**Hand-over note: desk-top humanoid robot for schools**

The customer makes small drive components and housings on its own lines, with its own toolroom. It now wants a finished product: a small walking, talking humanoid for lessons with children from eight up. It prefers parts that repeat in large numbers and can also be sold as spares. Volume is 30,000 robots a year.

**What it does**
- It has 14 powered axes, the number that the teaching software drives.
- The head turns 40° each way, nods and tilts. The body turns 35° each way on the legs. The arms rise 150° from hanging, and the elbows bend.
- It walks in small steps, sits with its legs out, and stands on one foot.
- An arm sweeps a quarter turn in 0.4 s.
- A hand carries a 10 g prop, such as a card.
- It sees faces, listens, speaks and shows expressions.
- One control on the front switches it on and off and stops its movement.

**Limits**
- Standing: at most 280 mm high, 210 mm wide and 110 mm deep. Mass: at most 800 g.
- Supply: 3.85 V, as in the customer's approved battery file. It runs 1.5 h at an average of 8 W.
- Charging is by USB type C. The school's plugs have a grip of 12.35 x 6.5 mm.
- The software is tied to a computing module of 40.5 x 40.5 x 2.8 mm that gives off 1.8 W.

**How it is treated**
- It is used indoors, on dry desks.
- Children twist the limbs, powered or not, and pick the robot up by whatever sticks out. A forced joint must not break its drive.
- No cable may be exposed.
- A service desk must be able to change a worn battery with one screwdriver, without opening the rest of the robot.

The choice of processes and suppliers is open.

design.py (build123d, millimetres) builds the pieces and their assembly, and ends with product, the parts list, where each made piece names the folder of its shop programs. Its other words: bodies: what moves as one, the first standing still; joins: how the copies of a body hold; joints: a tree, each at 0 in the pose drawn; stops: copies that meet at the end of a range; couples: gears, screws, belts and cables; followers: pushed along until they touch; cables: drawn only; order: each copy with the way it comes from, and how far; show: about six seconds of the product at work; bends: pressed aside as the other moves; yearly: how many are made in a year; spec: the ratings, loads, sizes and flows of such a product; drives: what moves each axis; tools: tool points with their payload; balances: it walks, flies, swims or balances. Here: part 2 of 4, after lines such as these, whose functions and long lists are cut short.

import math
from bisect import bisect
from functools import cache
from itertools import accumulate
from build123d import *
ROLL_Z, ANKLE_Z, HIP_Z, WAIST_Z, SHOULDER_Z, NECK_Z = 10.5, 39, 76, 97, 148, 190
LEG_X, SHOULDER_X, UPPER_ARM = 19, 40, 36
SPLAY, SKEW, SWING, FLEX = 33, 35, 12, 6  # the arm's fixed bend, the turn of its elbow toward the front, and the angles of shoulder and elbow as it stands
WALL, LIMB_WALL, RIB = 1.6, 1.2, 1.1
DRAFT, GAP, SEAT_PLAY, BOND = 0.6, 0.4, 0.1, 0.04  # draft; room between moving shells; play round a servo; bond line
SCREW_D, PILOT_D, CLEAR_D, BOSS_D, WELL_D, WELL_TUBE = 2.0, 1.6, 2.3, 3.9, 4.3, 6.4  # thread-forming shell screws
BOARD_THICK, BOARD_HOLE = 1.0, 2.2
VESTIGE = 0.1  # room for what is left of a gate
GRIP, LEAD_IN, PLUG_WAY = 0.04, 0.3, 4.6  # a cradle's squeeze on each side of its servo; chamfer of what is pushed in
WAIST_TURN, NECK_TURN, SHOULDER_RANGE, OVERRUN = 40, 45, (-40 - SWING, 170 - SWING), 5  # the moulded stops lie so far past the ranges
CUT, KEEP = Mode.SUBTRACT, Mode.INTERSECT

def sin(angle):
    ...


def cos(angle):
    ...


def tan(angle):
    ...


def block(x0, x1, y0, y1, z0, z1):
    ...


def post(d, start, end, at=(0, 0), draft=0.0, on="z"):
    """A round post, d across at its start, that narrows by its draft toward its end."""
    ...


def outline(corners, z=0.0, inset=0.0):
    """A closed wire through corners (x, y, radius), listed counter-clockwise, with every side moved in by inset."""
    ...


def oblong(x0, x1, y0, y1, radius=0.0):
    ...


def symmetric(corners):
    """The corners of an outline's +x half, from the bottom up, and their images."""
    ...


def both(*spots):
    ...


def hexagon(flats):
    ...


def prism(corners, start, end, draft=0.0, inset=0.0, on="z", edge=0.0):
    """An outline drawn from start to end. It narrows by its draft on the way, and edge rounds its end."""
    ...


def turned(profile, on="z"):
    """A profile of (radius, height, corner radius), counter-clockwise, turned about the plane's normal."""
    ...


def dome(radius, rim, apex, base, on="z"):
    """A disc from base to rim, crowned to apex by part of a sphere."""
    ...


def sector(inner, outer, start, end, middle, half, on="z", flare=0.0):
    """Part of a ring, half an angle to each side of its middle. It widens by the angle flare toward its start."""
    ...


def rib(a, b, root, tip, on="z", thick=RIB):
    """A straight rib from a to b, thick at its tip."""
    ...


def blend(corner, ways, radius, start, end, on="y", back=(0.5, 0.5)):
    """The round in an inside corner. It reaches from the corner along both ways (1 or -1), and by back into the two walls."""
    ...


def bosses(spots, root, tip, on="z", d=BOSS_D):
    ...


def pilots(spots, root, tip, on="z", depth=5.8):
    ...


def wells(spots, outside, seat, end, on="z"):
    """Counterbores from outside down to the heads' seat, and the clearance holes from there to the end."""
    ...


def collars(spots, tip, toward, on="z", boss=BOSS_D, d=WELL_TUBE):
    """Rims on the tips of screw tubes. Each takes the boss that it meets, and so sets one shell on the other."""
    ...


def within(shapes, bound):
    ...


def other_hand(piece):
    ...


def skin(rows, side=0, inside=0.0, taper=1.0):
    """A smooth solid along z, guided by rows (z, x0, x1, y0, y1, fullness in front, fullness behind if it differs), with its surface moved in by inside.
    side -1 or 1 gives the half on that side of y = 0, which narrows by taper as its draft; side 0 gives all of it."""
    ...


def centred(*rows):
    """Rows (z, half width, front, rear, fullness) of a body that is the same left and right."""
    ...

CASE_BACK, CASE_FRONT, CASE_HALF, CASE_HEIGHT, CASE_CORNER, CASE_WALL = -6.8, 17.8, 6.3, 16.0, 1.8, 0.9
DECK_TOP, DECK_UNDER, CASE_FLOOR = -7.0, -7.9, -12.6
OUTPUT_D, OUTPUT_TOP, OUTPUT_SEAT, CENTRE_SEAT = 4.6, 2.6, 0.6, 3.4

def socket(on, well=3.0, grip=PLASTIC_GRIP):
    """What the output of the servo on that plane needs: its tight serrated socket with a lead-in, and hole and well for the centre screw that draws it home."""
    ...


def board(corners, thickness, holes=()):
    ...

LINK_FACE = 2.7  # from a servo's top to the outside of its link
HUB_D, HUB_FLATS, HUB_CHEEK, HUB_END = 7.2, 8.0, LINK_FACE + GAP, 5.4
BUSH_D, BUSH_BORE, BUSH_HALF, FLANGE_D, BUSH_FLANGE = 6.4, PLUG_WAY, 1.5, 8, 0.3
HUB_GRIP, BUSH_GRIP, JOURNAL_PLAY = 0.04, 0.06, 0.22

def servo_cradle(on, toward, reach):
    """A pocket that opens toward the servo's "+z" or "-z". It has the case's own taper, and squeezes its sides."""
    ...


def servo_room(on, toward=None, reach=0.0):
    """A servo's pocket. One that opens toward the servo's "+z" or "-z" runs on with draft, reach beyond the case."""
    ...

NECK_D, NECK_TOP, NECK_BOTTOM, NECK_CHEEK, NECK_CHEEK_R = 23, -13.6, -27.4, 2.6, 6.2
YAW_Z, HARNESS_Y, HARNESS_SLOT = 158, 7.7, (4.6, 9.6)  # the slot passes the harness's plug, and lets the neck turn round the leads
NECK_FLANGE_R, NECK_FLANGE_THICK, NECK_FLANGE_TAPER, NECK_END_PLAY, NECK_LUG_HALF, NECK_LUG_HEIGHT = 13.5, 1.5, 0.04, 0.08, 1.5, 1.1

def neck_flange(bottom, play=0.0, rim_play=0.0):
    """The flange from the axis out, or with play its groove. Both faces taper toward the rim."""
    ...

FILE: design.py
# ---------------------------------------------------------------- torso
# Origin: on the waist axis, at the top of the pelvis. The shells part at y = 0.
TORSO = centred((GAP, 38.4, 26.5, 23.5, 3.3), (4.8, 38.4, 26.5, 23.5, 3.3), (7, 35, 26.6, 23.7, 3.9), (10, 32.5, 26.8, 24, 4.6), (18, 32.4, 27, 24, 4.6), (36, 32.4, 27.3, 24, 4.6), (50, 32.4, 27, 24, 4.5), (58, 32.4, 25.8, 23.3, 4.3),
                (64.5, 32.3, 23.3, 22.5, 4.2), (68.6, 29, 19.5, 20.5, 3.8), (70.7, 21.5, 15, 17, 3.2), (71.4, 11, 9, 10, 2.5))
SHOULDER_UP, BUTTON_Z, LIGHT_HOLE_Z = SHOULDER_Z - WAIST_Z, 42, 30.8
PANELS, PANEL_THICK = {-1: symmetric([(0, 5.9, 150), (19, 7.2, 8), (19.6, 64, 30), (21.3, 76)]), 1: symmetric([(19.8, 65.4), (21.3, 76)])}, 1.2  # on the chest and on the nape
BEZEL, BUTTON_R, BUTTON_TRAVEL = [(8.15, BUTTON_Z - 8.1, 8.1), (8.15, BUTTON_Z + 4.3, 8.1), (0, BUTTON_Z + 11.3, 4), (-8.15, BUTTON_Z + 4.3, 8.1), (-8.15, BUTTON_Z - 8.1, 8.1)], 6.3, 0.3
BEZEL_Y, BUTTON_BOARD_Y, RANGER_Z = (-24.5, -27.5), -19.4, BUTTON_Z + 8.5  # the distance sensor looks through the tip of the bezel, which passes infrared
RANGER, RANGER_THICK, RANGER_WINDOW = oblong(-2.2, 2.2, RANGER_Z - 1.2, RANGER_Z + 1.2), 1.0, 1.4
RANGER_WELLS, RANGER_WELL_D = both((1.5, RANGER_Z)), 1.0  # one for the sender and one for the receiver
BUTTON_LASH, CUSHION_D, CUSHION_BORE, CUSHION_THICK = 0.25, 14, 10.4, 3.5  # free travel before the switch, and the foam ring that returns the button
GRILLE, GRILLE_X, GRILLE_CROWN = symmetric([(15.8, 12, 8), (15.95, 63.3, 14)]), 32.3, 115
GRILLE_SLOTS, SLOT_WIDTH = [(2.2, 56.5), (4.7, 52), (7.2, 38)], 1.1  # how far inside the edge each slot runs, and how high
LOUVRES, LOUVRE_HALF, LOUVRE_HEIGHT = (14.4, 18), 5.5, 2.0
BACKPACK, BACKPACK_Y = symmetric([(28.6, 0.8, 9), (28.6, 64.8, 9)]), (24.6, 50)
PACK_DOOR, SEAM = oblong(33.4, 38.4, 20, 34, 2.2), 0.4
COLLAR_D, COLLAR_PLAY = NECK_D, 0.2
# Inside the torso, and the back
FRAME_IN, FRAME_OUT, SHOULDER_FACE, BEARING_X, BEARING_D = CASE_HALF + SEAT_PLAY / 2, CASE_HALF + 1.6, 23.8, (27.55, 29.45), 13.0
HUB_COLLAR_D, HUB_LIP_X, BARREL_R, BARREL_X = 16, 25.7, 9.7, 22.5  # a closed barrel carries each shoulder hub on its groove and on the rim of its lip
NECK_GROOVE_Z, NECK_LIP, NECK_LIP_R, NECK_RING_R = NECK_Z - WAIST_Z + NECK_BOTTOM, 1.25, NECK_D / 2 + 0.2, 15.2
NECK_RING_Z = (NECK_GROOVE_Z - NECK_LIP, NECK_GROOVE_Z + NECK_FLANGE_THICK + NECK_LIP)
PEG_R, PEG_HALF = (6.2, 7.6), 12  # the hub's stop peg, which meets a ledge in the front frame
TAB_R, TAB_Z, TAB_ANGLES, TAB_HALF, WAIST_LUG_HALF = 13.6, (2.25, 3.5), (22, 158, 202, 338), 14, 2  # tabs on the pelvis hold the torso's floor down, and stop its lug
GRILLE_TAB_X, GRILLE_TAB_Z = 27.7, (33.4, 40.2)
FRAME = symmetric([(BEARING_X[1], 6.7, 3), (BEARING_X[1], 33), (GRILLE_TAB_X - 0.3, 33), (GRILLE_TAB_X - 0.3, 40.6), (BEARING_X[1], 40.6), (BEARING_X[1], 61.8, 2), (21, 65.6, 3)])
SHOULDER_SERVOS = [Plane((side * SHOULDER_FACE, 0, SHOULDER_UP), (0, 0, -1), (side, 0, 0)) for side in (1, -1)]
WAIST_SERVO = Plane((0, 0, 8), (1, 0, 0), (0, 0, -1))
FRAME_SCREWS, FRAME_BOSS_Y, FRAME_SEAT_Y = both((14, 28.6), (17, 62.2)), -13, 2.2
CORE_SCREWS = [(0, 28.6)]  # it holds the frames shut while the leads are plugged
MAIN_BOARD = symmetric([(21.4, 4.6, 1), (21.4, 12.6, 1), (27, 12.6, 1), (27, 55.6, 1), (21.4, 55.6, 1), (21.4, 61, 1)])
MAIN_BOARD_SCREWS, MAIN_BOARD_Y = both((17.5, 8.8), (14, 58)), 11.5
MOTION_BOARD, MOTION_BOARD_SCREWS, MOTION_BOARD_Y = oblong(-24, 24, 5.5, 25.5, 2), both((20.5, 15.5)), -11.5
MOTION_BOARD_POSTS = both((4.4, 9), (4.4, 23))  # they back the rows of sockets
BUTTON_BOARD, BUTTON_BOARD_SCREWS = symmetric([(4.5, 27.5, 1), (4.5, 32.5, 1), (15.5, 32.5, 2), (15.5, 53, 2)]), both((12, BUTTON_Z))
PORT_BOARD, PORT_BOARD_SCREWS, PORT_BOARD_Y, PORT_Z = [(-24.5, 3.4, 5), (25.5, 3.4, 5), (25.5, 16.7, 1), (-24.5, 16.7, 1)], [(-18.5, 7.2), (12.5, 7.2)], 38.5, 11.2
USB_X, USB_Y, USB_POCKET, USB_FLOOR = 26.3, PORT_BOARD_Y - BOARD_THICK - 1.6, (7.2, 13), (25.6, 26.5)  # the pocket takes the 12.35 x 6.5 grip of a USB type C plug
REAR_SCREWS, REAR_BOSS_Y = both((24, 9.7), (24, 58.5)), 16
PACK_SCREWS, PACK_BOSS_Y = both((24.4, 22), (24.4, 50)), 31
PROCESSOR_AT, PROCESSOR_SIZE, PROCESSOR_THICK, THERMAL_PAD, THERMAL_PAD_THICK = (0, 33.3), 40.5, 2.8, 20, 2.0
SPREADER_Z, SPREADER_WAIST, SPREADER_NOTCH, SPREADER_HALF, SPREADER_WING, SPREADER_THICK = (13.5, 54.5), 20.5, (27.5, 44), 28.4, 7, 0.8
SPREADER_Y = MAIN_BOARD_Y + BOARD_THICK + PROCESSOR_THICK + 0.75 * THERMAL_PAD_THICK + SPREADER_THICK  # it squeezes the pad by a quarter
BATTERY_HALF, BATTERY_Z, BATTERY_Y, SHELF_Z, SHELF_Y = 20.25, (20.5, 61), (26.2, 42.2), 18.05, 30.4
BATTERY_PAD, BATTERY_PAD_THICK, END_PAD, END_PAD_THICK = oblong(-16, 16, 25, 55, 2), 3.0, oblong(-13, 13, 31, 40, 2), 2.5
GUARD_HALF, GUARD_Y, GUARD_Z, GUARD_THICK = 22.2, (23.8, BACKPACK_Y[1] - WALL - BOND), (19.2, BATTERY_Z[1] + 0.6), 4.0
GUARD_GAPS = [(18, 28.6), (46.1, 53.9)]  # room for the backpack's guides and screw tubes
# Where the leads meet each board, in the board's own x and y. The main board faces the rear, so its x runs to the right.
MOTION_SOCKETS = {"left elbow": (19.2, 22), "left shoulder": (12.2, 22), "button": (3.5, 22), "neck": (-5.2, 22), "right shoulder": (-12.2, 22), "right elbow": (-19.2, 22),
                  "link": (14, 9), "left leg": (3.6, 9), "right leg": (-3.6, 9), "waist": (-13.5, 15.5), "power": (-15, 9)}
MAIN_SOCKETS = {"link": (-8.3, 8.4), "system": (6, 8.4), "head": (0, 57.9), "left speaker": (-24.5, 31.2), "right speaker": (24.5, 31.2), "left antenna": (-24.2, 38.5), "right antenna": (24.2, 38.5)}
PORT_SOCKETS, BUTTON_SOCKETS = {"battery": (-16, 13.4), "power": (-1, 13.4), "system": (1.5, 7)}, {"button": (0, 36.5), "distance sensor": (10.8, 47.8)}
SPEAKER_X, SPEAKER_Z = (24.2, 29.2), (13.5, 31.5)
ANTENNA_FIN_X, ANTENNA_FIN_Y, ANTENNA_FIN_Z = 25.7, 34, (26, 46)  # the antennas stick to two fins of the rear shell, inside the backpack


def grille_opening(side, inset=0.0):
    return prism(GRILLE, side * 26, side * 40, inset=inset - 0.1, on="x")


def torso_shell(side):
    """What both shells share: the skin, the seat of a panel, the neck's opening, the waist's bearing, and the openings for the grilles."""
    lining = skin(TORSO, side, WALL / 2, DRAFT)
    with BuildPart() as shell:
        add(skin(TORSO, side, 0, DRAFT))
        add(skin(TORSO, side, WALL, DRAFT), mode=CUT)
        add(within([lining], panel_region(side, -1.3, -DRAFT))[0].cut(skin(TORSO, side, PANEL_THICK + 1.3, DRAFT)))
        add(panel_region(side, -0.1).cut(skin(TORSO, side, PANEL_THICK + BOND, DRAFT)), mode=CUT)
        add([grille_opening(1), grille_opening(-1), post(COLLAR_D + COLLAR_PLAY, -1, 4), post(NECK_D + GAP, 64, 75)], mode=CUT)
    return shell.part


def panel_region(side, inset=0.0, draft=0.0):
    return prism(PANELS[side], -side, side * 35, draft, inset, "y")


def make_torso_front_shell():
    with BuildPart() as shell:
        add(torso_shell(-1))
        add(within(bosses(FRAME_SCREWS, -30, FRAME_BOSS_Y, "y") + bosses(BUTTON_BOARD_SCREWS, -30, BUTTON_BOARD_Y - BOARD_THICK, "y"), skin(TORSO, -1, WALL - 0.2, DRAFT)))
        add([prism(BEZEL, -20, -30, inset=-1.1, on="y"), post(1.6, -20, -30, (0, LIGHT_HOLE_Z), on="y")], mode=CUT)
        add(pilots(FRAME_SCREWS, -30, FRAME_BOSS_Y, "y") + pilots(BUTTON_BOARD_SCREWS, -30, BUTTON_BOARD_Y - BOARD_THICK, "y", 7), mode=CUT)
    return shell.part


def shell_panel(side):
    with BuildPart() as panel:
        add(within([skin(TORSO, side, 0, DRAFT)], panel_region(side)))
        add(skin(TORSO, side, PANEL_THICK, DRAFT), mode=CUT)
        add([block(-30, 30, side * VESTIGE, -side * 2, 60, 75), post(NECK_D + 0.6, 64, 75)], mode=CUT)
    return panel.part


def make_chest_panel():
    """It swells up to the rim of the bezel."""
    with BuildPart() as panel:
        add(shell_panel(-1))
        add(prism(BEZEL, BEZEL_Y[1], BEZEL_Y[1] + 1.6, -68, -0.5, "y").cut(skin(TORSO, -1, PANEL_THICK / 2, DRAFT)))
        add([prism(BEZEL, -20, -30, inset=-BOND, on="y"), post(1.6, -20, -30, (0, LIGHT_HOLE_Z), on="y")], mode=CUT)
    return panel.part


def make_nape_panel():
    return shell_panel(1)


def make_torso_rear_shell():
    """One window passes the leads of the port board, and two more those of the antennas."""
    lining, (x, z) = skin(TORSO, 1, WALL / 2, DRAFT), MAIN_SOCKETS["right antenna"]
    lug = prism(oblong(-WAIST_LUG_HALF, WAIST_LUG_HALF, 1.5, TAB_Z[1]), COLLAR_D / 2 + 0.3, 30, -DRAFT, on="y")
    windows = [oblong(-15, 3, 5.5, 13.5, 2), *(oblong(side * (x - 3.4), side * (x + 0.7), z - 4.5, z + 4.5, 1.5) for side in (1, -1))]
    with BuildPart() as shell:
        add(torso_shell(1))
        add(within([*bosses(REAR_SCREWS, 30, REAR_BOSS_Y, "y", WELL_TUBE), *bosses(PACK_SCREWS, 30, SPREADER_Y, "y"), lug], lining))
        add([*(boss.cut(lining) for boss in bosses(PACK_SCREWS, 15, PACK_BOSS_Y, "y")), *collars(REAR_SCREWS, REAR_BOSS_Y, -1, "y")])
        add([rib(*((side * ANTENNA_FIN_X, z) for z in ANTENNA_FIN_Z), 15, ANTENNA_FIN_Y, "y").cut(lining) for side in (1, -1)])
        add([*wells(REAR_SCREWS, 30, REAR_BOSS_Y + 1.4, REAR_BOSS_Y, "y"), *pilots(PACK_SCREWS, 30, SPREADER_Y, "y"), *pilots(PACK_SCREWS, 15, PACK_BOSS_Y, "y")], mode=CUT)
        add([prism(window, 16.5, 30, on="y") for window in windows], mode=CUT)
    return shell.part


def make_button_bezel():
    back, front = BEZEL_Y
    with BuildPart() as bezel:
        add([prism(BEZEL, back, front, on="y", edge=0.4), *within([prism(BEZEL, back, front, inset=-0.9, on="y")], skin(TORSO, -1, PANEL_THICK + BOND, DRAFT))])
        add([post(2 * BUTTON_R + 0.3, back, front, (0, BUTTON_Z), on="y"), *(post(RANGER_WELL_D, back, front + RANGER_WINDOW, at, on="y") for at in RANGER_WELLS)], mode=CUT)
    return bezel.part


def make_distance_sensor():
    with BuildPart() as sensor:
        add(prism(RANGER, BEZEL_Y[0], BEZEL_Y[0] + RANGER_THICK, on="y"))
    return sensor.part


SWITCH_HEIGHT = 2.0
BUTTON_STEM_Y = BUTTON_BOARD_Y - BOARD_THICK - SWITCH_HEIGHT - BUTTON_LASH


def make_chest_button():
    """Its flange bears on the back of the bezel at z = 0."""
    proud, stem = BEZEL_Y[0] - BEZEL_Y[1], BEZEL_Y[0] - BUTTON_STEM_Y
    with BuildPart() as button:
        add([dome(BUTTON_R, proud - 0.2, proud + 0.3, 0), post(2 * BUTTON_R + 1.8, -1, 0)])
        add(post(2 * BUTTON_R - 2.4, -1, proud - 1.3, draft=DRAFT), mode=CUT)
        add(post(2.4, stem, proud - 1, draft=-DRAFT))
    return button.part


def make_button_cushion():
    with BuildPart() as ring:
        add(post(CUSHION_D, 0, CUSHION_THICK))
        add(post(CUSHION_BORE, 0, CUSHION_THICK), mode=CUT)
    return ring.part


def make_button_switch():
    with BuildPart() as switch:
        add(block(-2.6, 2.6, -2.6, 2.6, 0, 1.2))
        add(post(2.3, 0.6, 1.2), mode=CUT)
    return switch.part


def make_switch_plunger():
    with BuildPart() as plunger:
        add(post(2.2, 0.6 + BUTTON_TRAVEL, SWITCH_HEIGHT))
    return plunger.part


def grille_slots():
    slots = [prism(oblong(-LOUVRE_HALF, LOUVRE_HALF, z, z + LOUVRE_HEIGHT, 0.8), 28, 34, on="x") for z in LOUVRES]
    for inset, top in GRILLE_SLOTS:
        band = prism(GRILLE, 28, 34, inset=inset, on="x").cut(prism(GRILLE, 27, 35, inset=inset + SLOT_WIDTH, on="x"))
        slots += [slot for side in (1, -1) for slot in within([band], block(27, 35, side * (LOUVRE_HALF + 1.5), side * 20, LOUVRES[0] - 1, top))]
    return slots


def crowned(inside):
    return post(2 * (GRILLE_CROWN - inside), 0, 70, (GRILLE_X - GRILLE_CROWN, 0))


def make_side_grille():
    with BuildPart() as grille:
        add(within([prism(GRILLE, 27, 34, on="x")], crowned(0)))
        add(crowned(1.3), mode=CUT)
        add([post(19, BEARING_X[1] + 0.1, 31.2, (0, SHOULDER_UP), on="x"), block(BEARING_X[1] + 0.1, 31.2, -0.55, 0.55, 21.5, 30)])
        for side in (1, -1):
            add([*within([block(GRILLE_TAB_X, 30.4, side * 14.7, side * 16.8, *GRILLE_TAB_Z)], prism(GRILLE, 27, 34, on="x")), block(GRILLE_TAB_X, GRILLE_TAB_X + 1, side * 14.7, side * 16.8, *GRILLE_TAB_Z)])
        add([*grille_slots(), post(16.3, 28, 34, (0, SHOULDER_UP), on="x")], mode=CUT)
    return grille.part


def servo_outlines():
    """The four servos in the frame, seen from the front."""
    shoulders = [oblong(side * (SHOULDER_FACE - CASE_HEIGHT), side * SHOULDER_FACE, SHOULDER_UP - CASE_FRONT, SHOULDER_UP - CASE_BACK) for side in (1, -1)]
    yaw, waist = YAW_Z - WAIST_Z, WAIST_SERVO.origin.Z
    return [*shoulders, oblong(-CASE_HALF, CASE_HALF, yaw - CASE_HEIGHT, yaw), oblong(CASE_BACK, CASE_FRONT, waist, waist + CASE_HEIGHT)]


def shoulder_chamber(servo, side):
    """The room for a hub's lip and for the elbow's lead. In the front frame a ledge stands in it, which ends the swing of the hub's peg."""
    ring, rim = BEARING_X[0] - SHOULDER_FACE, (HUB_COLLAR_D + JOURNAL_PLAY) / 2
    chamber = turned([(0, -0.1), (rim, -0.1), (rim, ring - 0.1), (BEARING_D / 2, ring), (0, ring)], servo)
    half = 180 - (SHOULDER_RANGE[1] - SHOULDER_RANGE[0]) / 2 - OVERRUN - PEG_HALF
    return chamber if side > 0 else chamber.cut(sector(PEG_R[0], BARREL_R, -1, HUB_LIP_X - SHOULDER_FACE - 0.2, -90 * servo.z_dir.X, half, servo))


def neck_ring(side):
    """Half of the neck's bearing: a block up to the plate, and a bow beyond it. In front the block's corners leave room for the screws' collars."""
    (low, high), wide = NECK_RING_Z, NECK_RING_R
    section = symmetric([(wide, low), (wide, high)] if side > 0 else [(wide - 1.3, low), (wide, low + 1.4), (wide, high)])
    bow = turned([(0, low), (NECK_LIP_R, low), (wide, low + 0.1), (wide, high - 1.5), (wide - 1.5, high - 0.1), (NECK_LIP_R, high), (0, high)])
    return [prism(section, side * FRAME_IN, 0, DRAFT, on="y"), prism(section, side * FRAME_IN, side * FRAME_OUT, on="y"), *within([bow], block(-20, 20, side * FRAME_OUT, side * 20, 0, 80))]

def neck_groove():
    """The bore, the groove, and the gap in the upper lip where the lug swings."""
    low, high = NECK_RING_Z
    swing = NECK_TURN + OVERRUN + math.degrees(math.asin(NECK_LUG_HALF / NECK_LIP_R))
    return [post(2 * NECK_LIP_R, low, high), neck_flange(NECK_GROOVE_Z, NECK_END_PLAY, JOURNAL_PLAY / 2), sector(NECK_LIP_R - 1, NECK_FLANGE_R, NECK_GROOVE_Z + 1, high, 0, swing)]


def frame_half(side):
    """A plate with pockets for servos and speakers, and half of the bearings of shoulders and neck."""
    inner, outer = side * FRAME_IN, side * FRAME_OUT
    speakers = [oblong(x * SPEAKER_X[0], x * SPEAKER_X[1], *SPEAKER_Z) for x in (1, -1)]
    with BuildPart() as half:
        add(prism(FRAME, inner, outer, on="y"))
        add([prism(room, 0, inner, -DRAFT, -1.15, "y") for room in servo_outlines()])
        for x in (1, -1):
            add(prism(oblong(x * (SPEAKER_X[0] - 1.1), x * (SPEAKER_X[1] - 0.5), SPEAKER_Z[0] - 1.1, SPEAKER_Z[1] + 1.1), 0, inner, -DRAFT, on="y"))
            add(prism(oblong(x * BARREL_X, x * BEARING_X[1], SHOULDER_UP - BARREL_R, SHOULDER_UP + BARREL_R), inner, 0, DRAFT, on="y"))
            add(within([post(2 * BARREL_R, x * BARREL_X, x * BEARING_X[1], (0, SHOULDER_UP), on="x")], block(-40, 40, outer, side * 20, 0, 70)))
        add([post(WELL_TUBE if side > 0 else BOSS_D + 0.5, 0, inner, at, -DRAFT, "y") for at in FRAME_SCREWS + CORE_SCREWS])
        if side > 0:
            add([rib((x, z - 3.6), (x, z + 3.6), inner, 0, "y", 4.6) for x, z in FRAME_SCREWS[:2] + CORE_SCREWS])
            add(collars(FRAME_SCREWS, 0, -1, "y", BOSS_D + 0.5, WELL_TUBE - 0.1))
        add([prism(room, inner, 0, -DRAFT, -SEAT_PLAY / 2, "y") for room in servo_outlines() + speakers], mode=CUT)
        add([post(9.4, -0.5, 2, on=WAIST_SERVO), post(9.4, YAW_Z - WAIST_Z - 0.5, 70)], mode=CUT)
        add([post(BEARING_D + JOURNAL_PLAY, 2.5, 8, on=servo) for servo in SHOULDER_SERVOS], mode=CUT)
        add([post(3.4, CASE_BACK + 1, CASE_BACK - 2, (0, CASE_FLOOR - 0.9), on=Plane(servo.origin, servo.y_dir, servo.x_dir)) for servo in (*SHOULDER_SERVOS, WAIST_SERVO)], mode=CUT)
        add(prism(oblong(-8, 8, YAW_Z - WAIST_Z + 1.3, 70), 0, side * 9, on="y"), mode=CUT)
        add(neck_ring(side))
        for room in neck_groove():
            add(room, mode=CUT)
        add([shoulder_chamber(servo, side) for servo in SHOULDER_SERVOS], mode=CUT)
        add([prism(oblong(x - PLUG_WAY / 2, x + PLUG_WAY / 2, z - 1.3, z + 1.3, 1), side * 5, side * 9, on="y") for x, z in both((11.2, SHOULDER_UP + 9.8))], mode=CUT)
        add([post(3.6, side * 5, side * 9, at, on="y") for at in both((sum(SPEAKER_X) / 2, sum(SPEAKER_Z) / 2))], mode=CUT)
        add(prism(oblong(-4, 4, 33, 41, 2), inner, outer, on="y"), mode=CUT)
    return half.part


def yaw_pocket(grow=0.0):
    return prism(servo_outlines()[2], -CASE_FRONT - SEAT_PLAY / 2 - grow, 1, -DRAFT, -SEAT_PLAY / 2 - grow, "y")


def make_front_frame():
    with BuildPart() as frame:
        add(frame_half(-1))
        add(prism(oblong(-CASE_HALF - 1.3, CASE_HALF + 1.3, YAW_Z - WAIST_Z - 6.5, YAW_Z - WAIST_Z + 1.2), -FRAME_IN, -CASE_FRONT - 1.2, DRAFT, on="y"))
        add(yaw_pocket(), mode=CUT)
        add(bosses(MOTION_BOARD_POSTS, -FRAME_OUT, MOTION_BOARD_Y, "y", 1.8))
        add(bosses(MOTION_BOARD_SCREWS, -FRAME_OUT, MOTION_BOARD_Y, "y") + bosses(FRAME_SCREWS, -FRAME_OUT, FRAME_BOSS_Y, "y", 5.8) + collars(FRAME_SCREWS, FRAME_BOSS_Y, -1, "y", d=5.8))
        add(pilots(MOTION_BOARD_SCREWS, 0, MOTION_BOARD_Y, "y") + pilots(CORE_SCREWS, -FRAME_OUT, 0, "y") + [post(CLEAR_D, FRAME_BOSS_Y, 0, at, -DRAFT, "y") for at in FRAME_SCREWS], mode=CUT)
        add([prism(oblong(x * (SHOULDER_FACE - 0.2), x * HUB_LIP_X, SHOULDER_UP - PLUG_WAY / 2, SHOULDER_UP + PLUG_WAY / 2), 0, -11, on="y") for x in (1, -1)], mode=CUT)
    return frame.part


def make_rear_frame():
    with BuildPart() as frame:
        add(frame_half(1))
        add(bosses(MAIN_BOARD_SCREWS, FRAME_OUT, MAIN_BOARD_Y, "y") + bosses(REAR_SCREWS, FRAME_OUT, REAR_BOSS_Y, "y"))
        add(prism(servo_outlines()[2], 1, -CASE_BACK + SEAT_PLAY / 2, inset=-SEAT_PLAY / 2, on="y"), mode=CUT)
        add(prism(oblong(-PLUG_WAY / 2, PLUG_WAY / 2, YAW_Z - WAIST_Z + CASE_FLOOR - 2.8, YAW_Z - WAIST_Z + CASE_FLOOR + 1, 1), 5, 9, on="y"), mode=CUT)
        add([*wells(FRAME_SCREWS + CORE_SCREWS, FRAME_OUT, FRAME_SEAT_Y, 0, "y"), *pilots(MAIN_BOARD_SCREWS, 0, MAIN_BOARD_Y, "y", MAIN_BOARD_Y - FRAME_IN), *pilots(REAR_SCREWS, 0, REAR_BOSS_Y, "y")], mode=CUT)
    return frame.part


def port_openings():
    """The window round the charging socket, the pocket for a plug's grip, and the seam of the card's door."""
    wide, high, side = USB_POCKET[0] / 2, USB_POCKET[1] / 2, BACKPACK[0][0] - (PACK_DOOR[1][0] - BACKPACK_Y[0]) * tan(2)
    return [prism(oblong(USB_Y - 1.9, USB_Y + 1.9, PORT_Z - 4.8, PORT_Z + 4.8, 1.7), 24, 60, on="x"), prism(oblong(USB_Y - wide, USB_Y + wide, PORT_Z - high, PORT_Z + high, 1.5), USB_FLOOR[1], 60, on="x"),
            prism(PACK_DOOR, side - 0.3, 60, on="x").cut(prism(PACK_DOOR, 0, 60, inset=SEAM, on="x"))]


def make_backpack():
    """A shelf, two flat guides and the cell guard make the battery's tray."""
    (rim, back), guide = BACKPACK_Y, BATTERY_HALF + 0.6 + RIB / 2
    body, lining = prism(BACKPACK, rim, back, 2, on="y", edge=6), prism(BACKPACK, rim, back - WALL / 2, 2, WALL / 2, "y", 6 - WALL / 2)
    with BuildPart() as pack:
        add([body, prism(BACKPACK, rim, 8, 1, on="y")])
        add(prism(BACKPACK, rim, back - WALL, 2, WALL, "y", 6 - WALL), mode=CUT)
        add(prism(BACKPACK, rim, 7, -DRAFT, WALL, "y"), mode=CUT)
        add(within(bosses(PACK_SCREWS, back, PACK_BOSS_Y, "y", WELL_TUBE), lining))
        add(bosses(PORT_BOARD_SCREWS, back - 1, PORT_BOARD_Y, "y") + collars(PACK_SCREWS, PACK_BOSS_Y, -1, "y"))
        add([rib((-guide, SHELF_Z), (guide, SHELF_Z), back - 1, SHELF_Y, "y"), *(rib((x * guide, SHELF_Z), (x * guide, 28), back - 1, PACK_BOSS_Y + 1, "y") for x in (1, -1))])
        add(within([block(USB_FLOOR[0], 30, USB_Y - USB_POCKET[0] / 2 - RIB, back, 0, PORT_Z + USB_POCKET[1] / 2 + 0.8)], lining))
        add(skin(TORSO, 1, -0.1, DRAFT), mode=CUT)
        add([*wells(PACK_SCREWS, back + 1, PACK_BOSS_Y + 1.4, PACK_BOSS_Y, "y"), *pilots(PORT_BOARD_SCREWS, back, PORT_BOARD_Y, "y"), *port_openings()], mode=CUT)
        add(prism(oblong(-16, 16, 13, 28, 1.5), back - 0.3, back, on="y"), mode=CUT)
    return pack.part


def make_cell_guard():
    """A stiff plate behind the cell. Its flanges carry a blow past the cell to the torso."""
    front, back = GUARD_Y
    with BuildPart() as guard:
        add(prism(oblong(-GUARD_HALF, GUARD_HALF, *GUARD_Z), front, back, DRAFT, on="y", edge=3.8))
        add(prism(oblong(-BATTERY_HALF - 0.4, BATTERY_HALF + 0.4, 0, 80), front, back - GUARD_THICK, DRAFT, on="y"), mode=CUT)
        add([block(side * (BATTERY_HALF + 0.05), side * 30, 20, 60, *gap) for side in (1, -1) for gap in GUARD_GAPS], mode=CUT)
    return guard.part


def make_battery():
    with BuildPart() as cell:
        add(prism(oblong(-BATTERY_HALF, BATTERY_HALF, *BATTERY_Z, 2), *BATTERY_Y, on="y"))
    return cell.part


def make_battery_pad():
    with BuildPart() as pad:
        add(prism(BATTERY_PAD, 0, BATTERY_PAD_THICK))
    return pad.part


def make_end_pad():
    with BuildPart() as pad:
        add(prism(END_PAD, 0, END_PAD_THICK))
    return pad.part


def make_speaker():
    with BuildPart() as speaker:
        add(block(*SPEAKER_X, -CASE_HALF, CASE_HALF, *SPEAKER_Z))
        add(prism(oblong(-4.8, 4.8, SPEAKER_Z[0] + 2, SPEAKER_Z[1] - 2, 3), SPEAKER_X[1], SPEAKER_X[1] - 0.6, on="x"), mode=CUT)
    return speaker.part


def make_antenna():
    with BuildPart() as antenna:
        add(block(-4, 4, -9.5, 9.5, 0, 0.3))
    return antenna.part


def make_usb_socket():
    """A USB type C receptacle: its mouth is 8.34 x 2.56."""
    with BuildPart() as receptacle:
        add(prism(oblong(-4.47, 4.47, 0, 3.16, 1.3), 0, -7.3, on="x"))
        add(prism(oblong(-4.17, 4.17, 0.3, 2.86, 1.1), 0, -6.2, on="x"), mode=CUT)
        add(block(-6.2, -1.7, -3.3, 3.3, 1.25, 1.9))
    return receptacle.part


def make_processor():
    with BuildPart() as chip:
        add(block(-PROCESSOR_SIZE / 2, PROCESSOR_SIZE / 2, -PROCESSOR_SIZE / 2, PROCESSOR_SIZE / 2, 0, PROCESSOR_THICK))
    return chip.part


def make_thermal_pad():
    with BuildPart() as pad:
        add(block(-THERMAL_PAD / 2, THERMAL_PAD / 2, -THERMAL_PAD / 2, THERMAL_PAD / 2, 0, THERMAL_PAD_THICK))
    return pad.part


def make_heat_spreader():
    """Its four wings are bent forward, into the draught between the low and the high slots of the grilles."""
    with BuildPart() as spreader:
        add(prism(oblong(-SPREADER_HALF, SPREADER_HALF, 0, 2 * SPREADER_WING, 2 * SPREADER_THICK), *SPREADER_Z, on="y"))
        add(prism(oblong(-SPREADER_HALF, SPREADER_HALF, 0, 2 * SPREADER_WING, 2 * SPREADER_THICK), *SPREADER_Z, inset=SPREADER_THICK, on="y"), mode=CUT)
        add(block(-40, 40, 0, 70, SPREADER_WING, 20), mode=CUT)
        add([prism(oblong(x * SPREADER_WAIST, x * 40, *SPREADER_NOTCH, 1.5), 0, 20) for x in (1, -1)], mode=CUT)
        add([post(CLEAR_D, 0, SPREADER_THICK, at) for at in PACK_SCREWS], mode=CUT)
    return spreader.part


def make_main_board():
    return board(MAIN_BOARD, BOARD_THICK, MAIN_BOARD_SCREWS)


def make_motion_board():
    return board(MOTION_BOARD, BOARD_THICK, MOTION_BOARD_SCREWS)


def make_button_board():
    return board(BUTTON_BOARD, BOARD_THICK, BUTTON_BOARD_SCREWS)


def make_port_board():
    return board(PORT_BOARD, BOARD_THICK, PORT_BOARD_SCREWS)


# ---------------------------------------------------------------- arms
# The left arm's pieces are drawn with x down the arm, z along the elbow's axis (outward) and y to the back.
# The upper arm's origin is on the shoulder axis, the forearm's on the elbow axis.
DOWN_ARM = Vector(sin(SPLAY), 0, -cos(SPLAY)).rotate(Axis.X, -SWING)
ELBOW_AXIS = Vector(cos(SPLAY) * cos(SKEW), -sin(SKEW), sin(SPLAY) * cos(SKEW)).rotate(Axis.X, -SWING)
ARM = Plane((SHOULDER_X, 0, SHOULDER_Z), DOWN_ARM, ELBOW_AXIS)
OUTWARD = Vector(sin(SPLAY), cos(SPLAY) * sin(SKEW), cos(SPLAY) * cos(SKEW))  # the shoulder axis, as the arm sees it
HUB_PULL = Vector(0, 0, 1).cross(OUTWARD).normalized()
HUB = Plane(OUTWARD * (SHOULDER_FACE - SHOULDER_X), HUB_PULL.cross(OUTWARD), OUTWARD)
DISC_D, DISC_X = 23.5, (32.8, 35.2)
ALONG_ARM = Plane((0, 0, 0), (0, 1, 0), (1, 0, 0)).location
UPPER_ARM_SKIN = centred((-11.2, 3, 3, 3, 2), (-10.6, 5.8, 5.8, 5.8, 2), (-7.5, 9.4, 9.6, 8.4, 2.1), (-1, 11, 11.4, 9.8, 2.2), (8, 10.4, 11, 10, 2.5), (18, 10, 11.3, 11, 3), (25, 9.9, 12.2, 12.2, 3.4), (30, 9.6, 12.2, 12.2, 3.4))
FOREARM_HALF, FOREARM_BACK, FOREARM_LENGTH, WRIST_SLANT = 9.5, -9.6, 36.3, 22
CHEEK_R, CHEEK_IN, CHEEK_OUT, CAP_R, CAP_SEAT, MOUTH_R = 10.5, FOREARM_HALF + GAP, 12.7, 9.2, 11.4, 11.6
ELBOW_MOUTH, CAP_HEIGHT = [(UPPER_ARM - 12, -20), (UPPER_ARM, -20), (UPPER_ARM, 20), (UPPER_ARM - 8.5, 20), (UPPER_ARM - 8.5, 6), (UPPER_ARM - 10, 0)], 2.5
ELBOW_SERVO = Plane((0, 0, CASE_HEIGHT + LIMB_WALL - FOREARM_HALF), (1, 0, 0), (0, 0, 1))
ARM_SCREWS, ARM_PEGS, TONGUE_HALF = [(15, -3.2), (11, 4.3)], [(20, -7.4), (21, 7.4)], 1.8
TONGUE = [(14.5, -6.4), (18, -3), (13.5, 5.2), (10.7, 6.6), (-8.2, -1.3), (-2.3, -8)]
FOREARM = [(FOREARM_BACK, -FOREARM_HALF, 7), (60, -FOREARM_HALF), (60, FOREARM_HALF), (FOREARM_BACK, FOREARM_HALF, 7)]
PLUG_D, PLUG_THICK = WELL_D + 0.25, 1.0
LID_Z = 1.6 - FOREARM_HALF
ZERO_TICK = oblong(CHEEK_R + 0.3, CHEEK_R + 3.3, -0.25, 0.25)  # the elbow is calibrated by it
WRIST = Plane((FOREARM_LENGTH, 0, 0), (0, 0, 1), (cos(WRIST_SLANT), -sin(WRIST_SLANT), 0))
HAND_SCREW, HAND_TONGUE = (0, -5.2), 1.5
FOREARM_SCREWS = [(22.3, 0), tuple(WRIST.from_local_coords((0, *HAND_SCREW)))[:2]]
# Rows of a paddle: height over the wrist, its two faces, its back and front edge, and its corner radius.
FINGERS = [(0, 0.9, 9.6, -10.2, 10.5, 1.5), (4, 1.8, 9.45, -9.5, 10.42, 1.9), (8.5, 2.2, 9.1, -8.4, 10.3, 2.4), (13, 2.45, 8.3, -6.2, 10, 2.6), (16, 2.8, 7.4, -3.2, 9, 2.2), (17.3, 3.5, 6.3, -0.3, 7.2, 1.3)]
THUMB = [(0, -9.6, -0.9, -10.2, 10.5, 1.5), (3.3, -9.5, -1.9, -9.6, 10.42, 1.9), (7, -9.3, -2.5, -8.4, 10.3, 2.4), (10.8, -8.8, -2.9, -6, 10, 2.6), (13.4, -8.1, -3.4, -3, 9, 2.2), (14.6, -7.1, -4.3, -0.2, 7.2, 1.3)]
# A foam pad on the thumb's inner face fills the slot, and presses a card against the fingers.
GRIP_PAD, GRIP_PAD_THICK, THUMB_LEAN = oblong(-3, 3, -5.5, 5.5), 5.0, 6.5
GRIP_PAD_SEAT = Plane((-2.6, 2, 7.8), (-sin(THUMB_LEAN), 0, cos(THUMB_LEAN)), (cos(THUMB_LEAN), 0, sin(THUMB_LEAN)))


def upper_arm_skin(side, inside=0.0):
    return skin(UPPER_ARM_SKIN, side, inside).moved(ALONG_ARM)


def torso_side(grow=0.0):
    """All that lies on the torso's side of the shoulder disc's face."""
    return post(80, DISC_X[1] - SHOULDER_FACE + 0.25 + grow, -30, on=HUB)


def tongue_half(at):
    """Half of the tongue's thickness, which tapers along the pull of its mould."""
    return TONGUE_HALF - abs(Vector(*at).dot(HUB_PULL)) * tan(DRAFT)


def upper_arm_half(side):
    elbow = (UPPER_ARM, 0)
    lining = upper_arm_skin(side, LIMB_WALL / 2)
    room = upper_arm_skin(side, LIMB_WALL + 0.2).cut(post(2 * (MOUTH_R + LIMB_WALL), -side, side * 20, elbow, -DRAFT), prism(ELBOW_MOUTH, -side, side * 20, -DRAFT, -LIMB_WALL))
    with BuildPart() as half:
        add(upper_arm_skin(side))
        add(max(room.solids(), key=lambda solid: solid.volume), mode=CUT)
        add([post(2 * MOUTH_R, side * CHEEK_IN, -side, elbow, -DRAFT), prism(ELBOW_MOUTH, side * CHEEK_IN, -side, -DRAFT), torso_side()], mode=CUT)
        add(prism(oblong(UPPER_ARM - CHEEK_R, UPPER_ARM + CHEEK_R, -CHEEK_R - 0.01, CHEEK_R + 0.01, CHEEK_R - 0.01), side * CHEEK_IN, side * CHEEK_OUT, edge=0.8))
        add(post(2 * (CAP_R + VESTIGE), side * CAP_SEAT, side * 14, elbow), mode=CUT)
        add(within([post(BOSS_D if side > 0 else WELL_TUBE - 0.4, side * tongue_half(at), side * 14, at, -DRAFT) for at in ARM_SCREWS], lining))
        add(within(bosses(ARM_PEGS, side * 14, 0, d=3.4), lining))
    return half.part


@cache
def make_left_upper_arm_outer():
    servo = Plane(ELBOW_SERVO.origin + Vector(UPPER_ARM, 0, 0))
    with BuildPart() as half:
        add(upper_arm_half(1))
        add([post(HUB_D - 0.2, CHEEK_IN, servo.origin.Z + OUTPUT_SEAT, (UPPER_ARM, 0)), *(post(PILOT_D, 0, -1.5, at, 5) for at in ARM_PEGS)])
        add([*socket(servo), *pilots(ARM_SCREWS, 1, 0, depth=7.8)], mode=CUT)
    return half.part


def elbow_cable_way():
    """A slot through the inner cheek, under the cap, and a groove from there into the arm."""
    return [block(UPPER_ARM - 8.8, UPPER_ARM - 8.8 + PLUG_WAY, -0.9, 0.9, -CHEEK_IN, -CAP_SEAT), prism(oblong(UPPER_ARM - 14, UPPER_ARM - 8.8, -0.9, 0.9), -11.2, 1, -DRAFT)]


@cache
def make_left_upper_arm_inner():
    with BuildPart() as half:
        add(upper_arm_half(-1))
        add([hole for at in ARM_SCREWS for hole in wells([at], -14, -tongue_half(at) - 1.2, 0)], mode=CUT)
        add([post(BUSH_D, -CHEEK_IN, -CAP_SEAT, (UPPER_ARM, 0)), *elbow_cable_way(), *(post(PILOT_D + SEAT_PLAY, 0, -2, at) for at in ARM_PEGS)], mode=CUT)
    return half.part


def hub_hollow():
    """What the slide forms in the shoulder hub: the ring round the socket, and the slot that the elbow's plug passes."""
    floor = DISC_X[0] - SHOULDER_FACE + 0.8
    return [post(BEARING_D - 2.2, 0, floor, draft=DRAFT).cut(post(HUB_D, OUTPUT_SEAT, floor, draft=-DRAFT)), post(3, OUTPUT_TOP, floor, draft=DRAFT), sector(3.65, 5.3, floor - 1, floor + 3, 0, 34)]


@cache
def make_left_shoulder_hub():
    """Its axis is z, with the servo's top at z = 0. It is pressed onto the serration, groove and lip run in the frame, and the tongue is clamped between the arm's halves."""
    axes, behind = Plane(ARM.location * HUB.location), Vector(0, 1, 0).rotate(Axis.X, sum(SHOULDER_RANGE) / 2)  # the peg points to the rear in the middle of the swing
    lip, (groove, collar), (back, face) = HUB_LIP_X - SHOULDER_FACE, (x - SHOULDER_FACE for x in BEARING_X), (x - SHOULDER_FACE for x in DISC_X)
    neck, wide, disc = BEARING_D / 2, HUB_COLLAR_D / 2, DISC_D / 2
    blade = prism([(-20, -TONGUE_HALF + 20 * tan(DRAFT)), (0, -TONGUE_HALF), (20, -TONGUE_HALF + 20 * tan(DRAFT)), (20, TONGUE_HALF - 20 * tan(DRAFT)), (0, TONGUE_HALF), (-20, TONGUE_HALF - 20 * tan(DRAFT))],
                  -30, 30, on=Plane((0, 0, 0), HUB_PULL, HUB_PULL.cross(Vector(0, 0, 1))))
    notches = [rib(at, tuple(Vector(*at) + HUB_PULL * way * 9)[:2], -2, 2, thick=CLEAR_D).fuse(post(CLEAR_D + 0.05, -2, 2, at)) for at, way in zip(ARM_SCREWS, (-1, 1))]
    tongue = within([prism(TONGUE, -2, 2)], blade)[0].cut(*notches).moved(HUB.location.inverse())
    with BuildPart() as hub:
        add(turned([(0, OUTPUT_SEAT), (HUB_D / 2, OUTPUT_SEAT), (HUB_D / 2, lip), (wide, lip), (wide, groove - 0.2), (neck, groove - 0.1), (neck, collar + 0.1), (wide, collar + 0.2),
                    (wide, back - 0.1), (disc, back + 0.1), (disc, face - 0.1, 0.6), (0, face + 0.2)]))
        add(within([tongue], post(80, face - 1, 60)))
        add(sector(*PEG_R, 0.2, lip, math.degrees(math.atan2(behind.dot(axes.y_dir), behind.dot(axes.x_dir))), PEG_HALF))
        add([*hub_hollow(), *socket(Plane.XY, 0)], mode=CUT)
    return hub.part


def beyond_wrist():
    return post(90, 0, 60, on=WRIST)


@cache
def make_left_forearm_shell():
    floor = FOREARM_HALF - LIMB_WALL
    with BuildPart() as shell:
        add(prism(FOREARM, LID_Z, FOREARM_HALF, DRAFT, edge=1.5))
        add(prism(FOREARM, LID_Z, floor, DRAFT, LIMB_WALL), mode=CUT)
        add([rib((x, -FOREARM_HALF + 0.8), (x, FOREARM_HALF - 0.8), floor, -5) for x in (5.5, 14)] + [rib((CASE_BACK - 2, 0), (FOREARM_SCREWS[0][0], 0), floor, -5)])
        add([servo_room(ELBOW_SERVO, "-z", 1), post(HUB_D, 0, FOREARM_HALF), beyond_wrist()], mode=CUT)
        add(bosses(FOREARM_SCREWS[:1], floor, -5.3) + bosses(FOREARM_SCREWS[1:], floor, HAND_TONGUE))
        add(pilots(FOREARM_SCREWS[:1], floor, -5.3) + pilots(FOREARM_SCREWS[1:], floor, HAND_TONGUE, depth=6.6), mode=CUT)
    return shell.part


@cache
def make_left_forearm_lid():
    floor = LIMB_WALL - FOREARM_HALF
    with BuildPart() as lid:
        add(prism(FOREARM, LID_Z, -FOREARM_HALF, edge=1.4))
        add(prism(FOREARM, floor, LID_Z + 0.9, inset=LIMB_WALL + 0.08))
        add([prism(FOREARM, floor, LID_Z + 1, inset=LIMB_WALL + 1.05), servo_room(ELBOW_SERVO).moved(Pos(0, 0, SEAT_PLAY)), beyond_wrist()], mode=CUT)
        add(bosses(FOREARM_SCREWS[:1], floor, -5.3, d=WELL_TUBE) + bosses(FOREARM_SCREWS[1:], floor, -HAND_TONGUE, d=WELL_TUBE))
        add(wells(FOREARM_SCREWS[:1], -FOREARM_HALF, -6.7, -5.3) + wells(FOREARM_SCREWS[1:], -FOREARM_HALF, -HAND_TONGUE - 1.2, -HAND_TONGUE), mode=CUT)
        add([post(BUSH_D + JOURNAL_PLAY, -FOREARM_HALF, floor), prism(ZERO_TICK, -FOREARM_HALF, 0.2 - FOREARM_HALF)], mode=CUT)
    return lid.part


def paddle(rows, inside=0.0):
    wires = [outline(oblong(*sides, radius), z - inside * (z > 0) * z / rows[-1][0], inside) for z, *sides, radius in (rows[:-1] if inside else rows)]
    return Solid.make_loft(wires)


def hand_screw_hole():
    return post(CLEAR_D, -20, 20, HAND_SCREW, on="x")


@cache
def make_left_hand():
    """z points from the wrist to the tips, and x along the elbow's axis."""
    with BuildPart() as hand:
        add([paddle(FINGERS), paddle(THUMB), prism(oblong(-2.6, 2.6, -9.3, 9.9), 0, 4, 3).cut(post(3.5, -12, 12, (-0.1, 4.1), on="y"))])
        add([paddle(FINGERS, 1.5), paddle(THUMB, 1.5)], mode=CUT)
        add(prism(oblong(-HAND_TONGUE - 0.05, HAND_TONGUE + 0.05, -3.5, 3.5, 0.5), 0, -8.6, DRAFT))
        add(hand_screw_hole(), mode=CUT)
    return hand.part


def cap(radius, rim, apex, wall=1.1):
    """A crowned cap, standing on z = 0."""
    with BuildPart() as part:
        add(dome(radius, rim, apex, 0))
        add(dome(radius - wall, rim - wall * 0.8, apex - wall, 0), mode=CUT)
    return part.part


def make_grip_pad():
    with BuildPart() as pad:
        add(prism(GRIP_PAD, 0, GRIP_PAD_THICK))
    return pad.part


def make_elbow_cap():
    return cap(CAP_R, CHEEK_OUT - CAP_SEAT, CAP_HEIGHT)


def make_screw_plug():
    with BuildPart() as plug:
        add(post(PLUG_D, 0, PLUG_THICK))
    return plug.part


def make_right_upper_arm_outer():
    return other_hand(make_left_upper_arm_outer())


def make_right_upper_arm_inner():
    return other_hand(make_left_upper_arm_inner())


def make_right_shoulder_hub():
    return other_hand(make_left_shoulder_hub())


def make_right_forearm_shell():
    return other_hand(make_left_forearm_shell())


def make_right_forearm_lid():
    return other_hand(make_left_forearm_lid())


def make_right_hand():
    return other_hand(make_left_hand())


# ---------------------------------------------------------------- pelvis
# Origin: on the hip axis, between the legs.
LEG_HALF, LEG_LENGTH = 14.8, HIP_Z - ANKLE_Z
PELVIS_TOP, PELVIS_UNDER, PELVIS_HALF, HIP_COVER_X = WAIST_Z - HIP_Z, 17, 38.4, 37.0
PRONG_HALF, HIP_CHEEK_X = LEG_X - LEG_HALF - GAP, LEG_X + LEG_HALF + GAP
PELVIS = symmetric([(0, -23, 90), (22, -21.5, 20), (HIP_COVER_X, -16.5), (HIP_COVER_X, 16.5), (22, 19.8, 20), (0, 21, 90)])
HIP_CHEEK = symmetric([(11.6, -6.3, 11), (16.5, PELVIS_UNDER), (16.5, PELVIS_TOP)])
PRONG = [(-9, -6.3, 7), (9, -6.3, 7), (21.4, PELVIS_UNDER + 3), (-23.7, PELVIS_UNDER + 3)]
PRONG_SCREWS, PRONG_BOSS_D, LEG_CABLE_HOLE = [(0, -14.4), (0, 14.4)], 5.1, oblong(-2.5, 2.5, -9.3, -6.5, 1)
WAIST_OUTPUT = Plane(WAIST_SERVO.origin + Vector(0, 0, PELVIS_TOP), WAIST_SERVO.x_dir, WAIST_SERVO.z_dir)
HIP_SERVO = Plane((LEG_HALF - LINK_FACE, 0, 0), (0, 0, -1), (1, 0, 0))
HIP_COVER_PEGS = both((8.5, 11))
TRAY_THICK, TRAY_RIBS, TRAY_RIB_THICK, FORK_BLEND = 2.2, (-10, 0, 10), 1.4, 1.2  # the tray's inside
# A hip's idler ties its leg to the prong: its head lies inside the leg's lid, and its groove in a slot of the prong's wall.
PRONG_WALL, HIP_JOURNAL_D, HIP_JOURNAL_LENGTH, HIP_HEAD_D, HIP_HEAD_THICK, HIP_COLLAR_THICK = 1.5, 8, 2.5, 10, 1.2, 1.0
HIP_SLOT = BUSH_D + SEAT_PLAY


def hip_sockets(side, end):
    """The hub's hexagon and the holes for the cover's pegs, from inside the cheek to end."""
    return [prism([(z, y) for y, z in reversed(hexagon(HUB_FLATS))], side * (HIP_CHEEK_X - 1), side * end, on="x"), *(post(2.1, side * (HIP_COVER_X - 1.6), side * end, at, on="x") for at in HIP_COVER_PEGS)]


def tab_windows():
    """Openings under the waist's tabs, through which the core forms their undersides."""
    return [sector(COLLAR_D / 2 - 0.05, TAB_R, PELVIS_TOP - 2 * WALL, PELVIS_TOP + TAB_Z[0], angle, TAB_HALF, flare=DRAFT) for angle in TAB_ANGLES]


def make_hip_idler():
    """Its axis is z, with the middle of the prong at z = 0."""
    bore, groove, journal, head = BUSH_BORE / 2, BUSH_D / 2, HIP_JOURNAL_D / 2, HIP_HEAD_D / 2
    inner, outer, under = PRONG_HALF - PRONG_WALL - SEAT_PLAY, PRONG_HALF + GAP / 2, PRONG_HALF + GAP + HIP_JOURNAL_LENGTH + SEAT_PLAY
    tip, top = inner - HIP_COLLAR_THICK, under + HIP_HEAD_THICK
    with BuildPart() as idler:
        add(turned([(bore + 0.4, tip), (journal - LEAD_IN, tip), (journal, tip + LEAD_IN), (journal, inner), (groove, inner), (groove, outer), (journal, outer), (journal, under), (head, under), (head, top),
                    (bore + (top - tip) * tan(DRAFT), top), (bore, tip + 0.4)]))
    return idler.part


def slot_tongue(side):
    """It fills a slot of the prong, and is the upper half of the idler's seat."""
    half, middle = BUSH_D / 2, PRONG_HALF - PRONG_WALL / 2
    return rib((side * middle, -half), (side * middle, half), PELVIS_TOP - 1, 2, thick=PRONG_WALL - 0.2).cut(post(HIP_SLOT, -5, 5, on="x"))

def make_pelvis():
    """A ribbed tray between two cheeks. Two keys reach down into the prong, between its walls and its bosses, and two tongues into its slots."""
    ceiling, key, key_y = PELVIS_TOP - TRAY_THICK, PRONG_HALF - 1.45, PRONG_SCREWS[1][1] - (PRONG_BOSS_D + RIB) / 2 - SEAT_PLAY
    with BuildPart() as pelvis:
        add(prism(PELVIS, PELVIS_TOP, PELVIS_UNDER))
        add(prism(PELVIS, PELVIS_UNDER, ceiling, inset=WALL), mode=CUT)
        for side in (1, -1):
            add(within([prism(HIP_CHEEK, side * (HIP_CHEEK_X - 1), side * HIP_COVER_X, on="x")], prism(oblong(side * (HIP_CHEEK_X - 0.2), side * 50, -30, 30), PELVIS_TOP, -8, DRAFT)))
            add([rib((side * (PRONG_HALF - 0.6), -21.9), (side * (PRONG_HALF - 0.6), 20), ceiling, PELVIS_UNDER), slot_tongue(side)])
            add([rib((side * (PRONG_HALF - 0.6), y), (side * HIP_CHEEK_X, y), ceiling, PELVIS_UNDER, thick=TRAY_RIB_THICK) for y in TRAY_RIBS])
            add(blend((side * (HIP_CHEEK_X - 0.15), PELVIS_UNDER), (-side, -1), FORK_BLEND, -16.2, 16.2, back=(0.5, 2)))
        add([post(COLLAR_D, PELVIS_TOP, PELVIS_TOP + TAB_Z[1], draft=DRAFT), post(COLLAR_D + 5, PELVIS_TOP, PELVIS_TOP + GAP - 0.05), *bosses(PRONG_SCREWS, ceiling, PELVIS_UNDER, d=WELL_TUBE)])
        add([sector(COLLAR_D / 2 - 1, TAB_R, PELVIS_TOP + TAB_Z[0], PELVIS_TOP + TAB_Z[1], angle, TAB_HALF) for angle in TAB_ANGLES])
        add([rib((-key, y), (key, y), ceiling, PELVIS_UNDER - 1.2) for y in (key_y, -key_y)])
        add([post(COLLAR_D - 2 * WALL, PELVIS_TOP, PELVIS_TOP + TAB_Z[1], draft=-DRAFT), *tab_windows()], mode=CUT)
        add(post(HUB_D + 0.4, WAIST_OUTPUT.origin.Z - OUTPUT_SEAT, PELVIS_TOP, draft=-DRAFT))
        add([*socket(WAIST_OUTPUT, 9), *wells(PRONG_SCREWS, PELVIS_TOP + 1, PELVIS_UNDER + 1.4, PELVIS_UNDER), prism(LEG_CABLE_HOLE, ceiling, PELVIS_TOP)], mode=CUT)
        add(hip_sockets(1, HIP_COVER_X) + hip_sockets(-1, HIP_COVER_X), mode=CUT)
    return pelvis.part


def make_hip_cover():
    with BuildPart() as cover:
        add(prism(HIP_CHEEK, HIP_COVER_X + BOND, PELVIS_HALF, on="x", edge=1.0))
        add([post(2.0, HIP_COVER_X + BOND, HIP_COVER_X - 1.4, at, on="x") for at in HIP_COVER_PEGS])
    return cover.part


def prong_body(inside=0.0):
    wedge = prism(oblong(-PRONG_HALF - 0.15, PRONG_HALF + 0.15, -40, 40), PELVIS_UNDER + inside, -8, DRAFT, inside)
    return within([prism(PRONG, -5, 5, inset=inside, on="x")], wedge)[0]


def make_pelvis_prong():
    """The hips' idlers slide down its slots. Before and behind the legs it blends into the tray."""
    flares = [blend((side * (PRONG_HALF + 0.14), PELVIS_UNDER + 0.05), (side, -1), FORK_BLEND, way * 16, way * 24) for side in (1, -1) for way in (1, -1)]
    with BuildPart() as prong:
        add([prong_body(), *within(within(flares, prism(PRONG, -9, 9, on="x")), block(-9, 9, -30, 30, 0, PELVIS_UNDER))])
        add(prong_body(PRONG_WALL), mode=CUT)
        add(within(bosses(PRONG_SCREWS, -5, PELVIS_UNDER, d=PRONG_BOSS_D), prong_body(0.7)))
        add([*pilots(PRONG_SCREWS, 0, PELVIS_UNDER), post(HIP_SLOT, -5, 5, on="x"), prism(oblong(-5, 5, -HIP_SLOT / 2, HIP_SLOT / 2), 0, PELVIS_UNDER, -DRAFT)], mode=CUT)
    return prong.part


# ---------------------------------------------------------------- legs
# The left leg's origin is on the hip axis, in its middle. The lid is on the inner side.
LEG = [(-10.2, -48, 10.8), (10.2, -48, 10.8), (15.6, -20, 60), (13.6, 14, 13.5), (-15.2, 14, 13.5)]
LEG_RIM, LEG_WALL = 1.5 - LEG_HALF, 1.5
ANKLE_SERVO = Plane((LINK_FACE - LEG_HALF, 0, -LEG_LENGTH), (0, 0, 1), (-1, 0, 0))
LEG_RIBS = [z for along in (-4.3, 15.3) for z in (-along, along - LEG_LENGTH)]  # a rib from wall to wall cradles each end of each servo
LEG_SCREWS, LEG_BOSS_X = [(-8.7, -6), (9.9, LEG_RIBS[3])], -10.6
KNEE_Z, SHIN = -19.2, (Vector(0, *LEG[0][:2]) - Vector(0, *LEG[-1][:2])).normalized()
KNEE = Plane(Vector(0, *LEG[-1][:2]) + SHIN * ((KNEE_Z - LEG[-1][1]) / SHIN.Z) + Vector(0, 0.15, 0), (1, 0, 0), (0, SHIN.Z, -SHIN.Y))
KNEE_PAD, KNEE_SEAT = [(-13, -5.3, 4.8), (0, -6.2, 50), (13, -5.3, 4.8), (13, 5.3, 4.8), (0, 6.2, 50), (-13, 5.3, 4.8)], -0.3


def knee_recess(height=2.0):
    return prism(KNEE_PAD, KNEE_SEAT, height, inset=-0.08, on=KNEE)


@cache
def make_left_leg_shell():
    floor, lining = LEG_HALF - LEG_WALL, prism(LEG, LEG_RIM, LEG_HALF, DRAFT, LEG_WALL / 2, "x")
    with BuildPart() as shell:
        add(prism(LEG, LEG_RIM, LEG_HALF, DRAFT, on="x", edge=1.3))
        add(prism(LEG, LEG_RIM, floor, DRAFT, LEG_WALL, "x"), mode=CUT)
        add(within([rib((-20, z), (20, z), floor, -1.5 if z > -18 else -8, "x") for z in LEG_RIBS], lining))
        add(within([rib((0, LEG_RIBS[0]), (0, 13.5), floor, 0, "x"), rib((0, LEG_RIBS[2]), (0, LEG_RIBS[3]), floor, -1.2, "x"), rib((0, LEG_RIBS[1]), (0, -47.5), floor, -7.5, "x")], lining))
        add([servo_cradle(HIP_SERVO, "-z", 9), servo_cradle(ANKLE_SERVO, "+z", 1)], mode=CUT)
        add(bosses(LEG_SCREWS, floor, LEG_BOSS_X, "x"))
        add([*pilots(LEG_SCREWS, floor, LEG_BOSS_X, "x"), post(HUB_D + JOURNAL_PLAY, 0, LEG_HALF, on="x"), post(BUSH_D + JOURNAL_PLAY, floor, LEG_HALF, (0, -LEG_LENGTH), on="x"), knee_recess()], mode=CUT)
    return shell.part


@cache
def make_left_leg_lid():
    hip_back, ankle_top, boss_top = HIP_SERVO.origin.X - CASE_HEIGHT, ANKLE_SERVO.origin.X, HIP_JOURNAL_LENGTH - LEG_HALF
    with BuildPart() as lid:
        add(prism(LEG, LEG_RIM, -LEG_HALF, on="x", edge=1.3))
        add(prism(LEG, LEG_RIM, LEG_RIM + 1, inset=LEG_WALL + 0.08, on="x"))
        add(prism(LEG, LEG_RIM, LEG_RIM + 1, inset=LEG_WALL + 1.1, on="x"), mode=CUT)
        add([rib((-5, z), (5, z), LEG_RIM, hip_back if z > -18 else ankle_top, "x") for z in (HIP_HEAD_D / 2 + 0.9, *LEG_RIBS[1:])])
        add(post(HIP_HEAD_D + 1.6, LEG_RIM, boss_top, on="x"))
        add(within(bosses(LEG_SCREWS, LEG_RIM, LEG_BOSS_X, "x", WELL_TUBE - 0.3), prism(LEG, -LEG_HALF, 0, inset=LEG_WALL + 0.1, on="x")))
        add([*wells(LEG_SCREWS, -LEG_HALF, LEG_BOSS_X - 1.4, LEG_BOSS_X, "x"), post(HIP_JOURNAL_D + JOURNAL_PLAY, -LEG_HALF, boss_top, on="x"), post(HUB_D + JOURNAL_PLAY, -LEG_HALF, 0, (0, -LEG_LENGTH), on="x")], mode=CUT)
    return lid.part


def make_knee_pad():
    with BuildPart() as pad:
        add(prism(KNEE_PAD, KNEE_SEAT + BOND, 0.75, edge=0.6))
    return pad.part


# ---------------------------------------------------------------- ankles and feet
# Origin: on the floor, under the left ankle's roll axis.
FORK_IN, FORK_OUT, FORK_HALF, FORK_FLOOR, FORK_WALL = -LEG_HALF - GAP - 2.3, 19.3, 14.4, 26, 2.0
FORK_SIDE = [(-FORK_HALF + 0.15, 2), (FORK_HALF - 0.15, 2), (FORK_HALF, ROLL_Z), (FORK_HALF - 0.4, 41.6, 14), (0, 49.9, 12), (0.4 - FORK_HALF, 41.6, 14), (-FORK_HALF, ROLL_Z)]
FORK_KEEL = [(0, ROLL_Z - 8.4, 7), (FORK_OUT + 1, ROLL_Z + 1), (FORK_OUT + 1, 60), (FORK_IN - 1, 60), (FORK_IN - 0.4, 24, 20), (FORK_IN + 3.2, ROLL_Z - 1.2, 3)]
ANKLE_CAP_R, ANKLE_CAP_Z, ANKLE_CAP_SEAT, ANKLE_CAP_HEIGHT = 12.9, 32.8, 17.3, 3.2
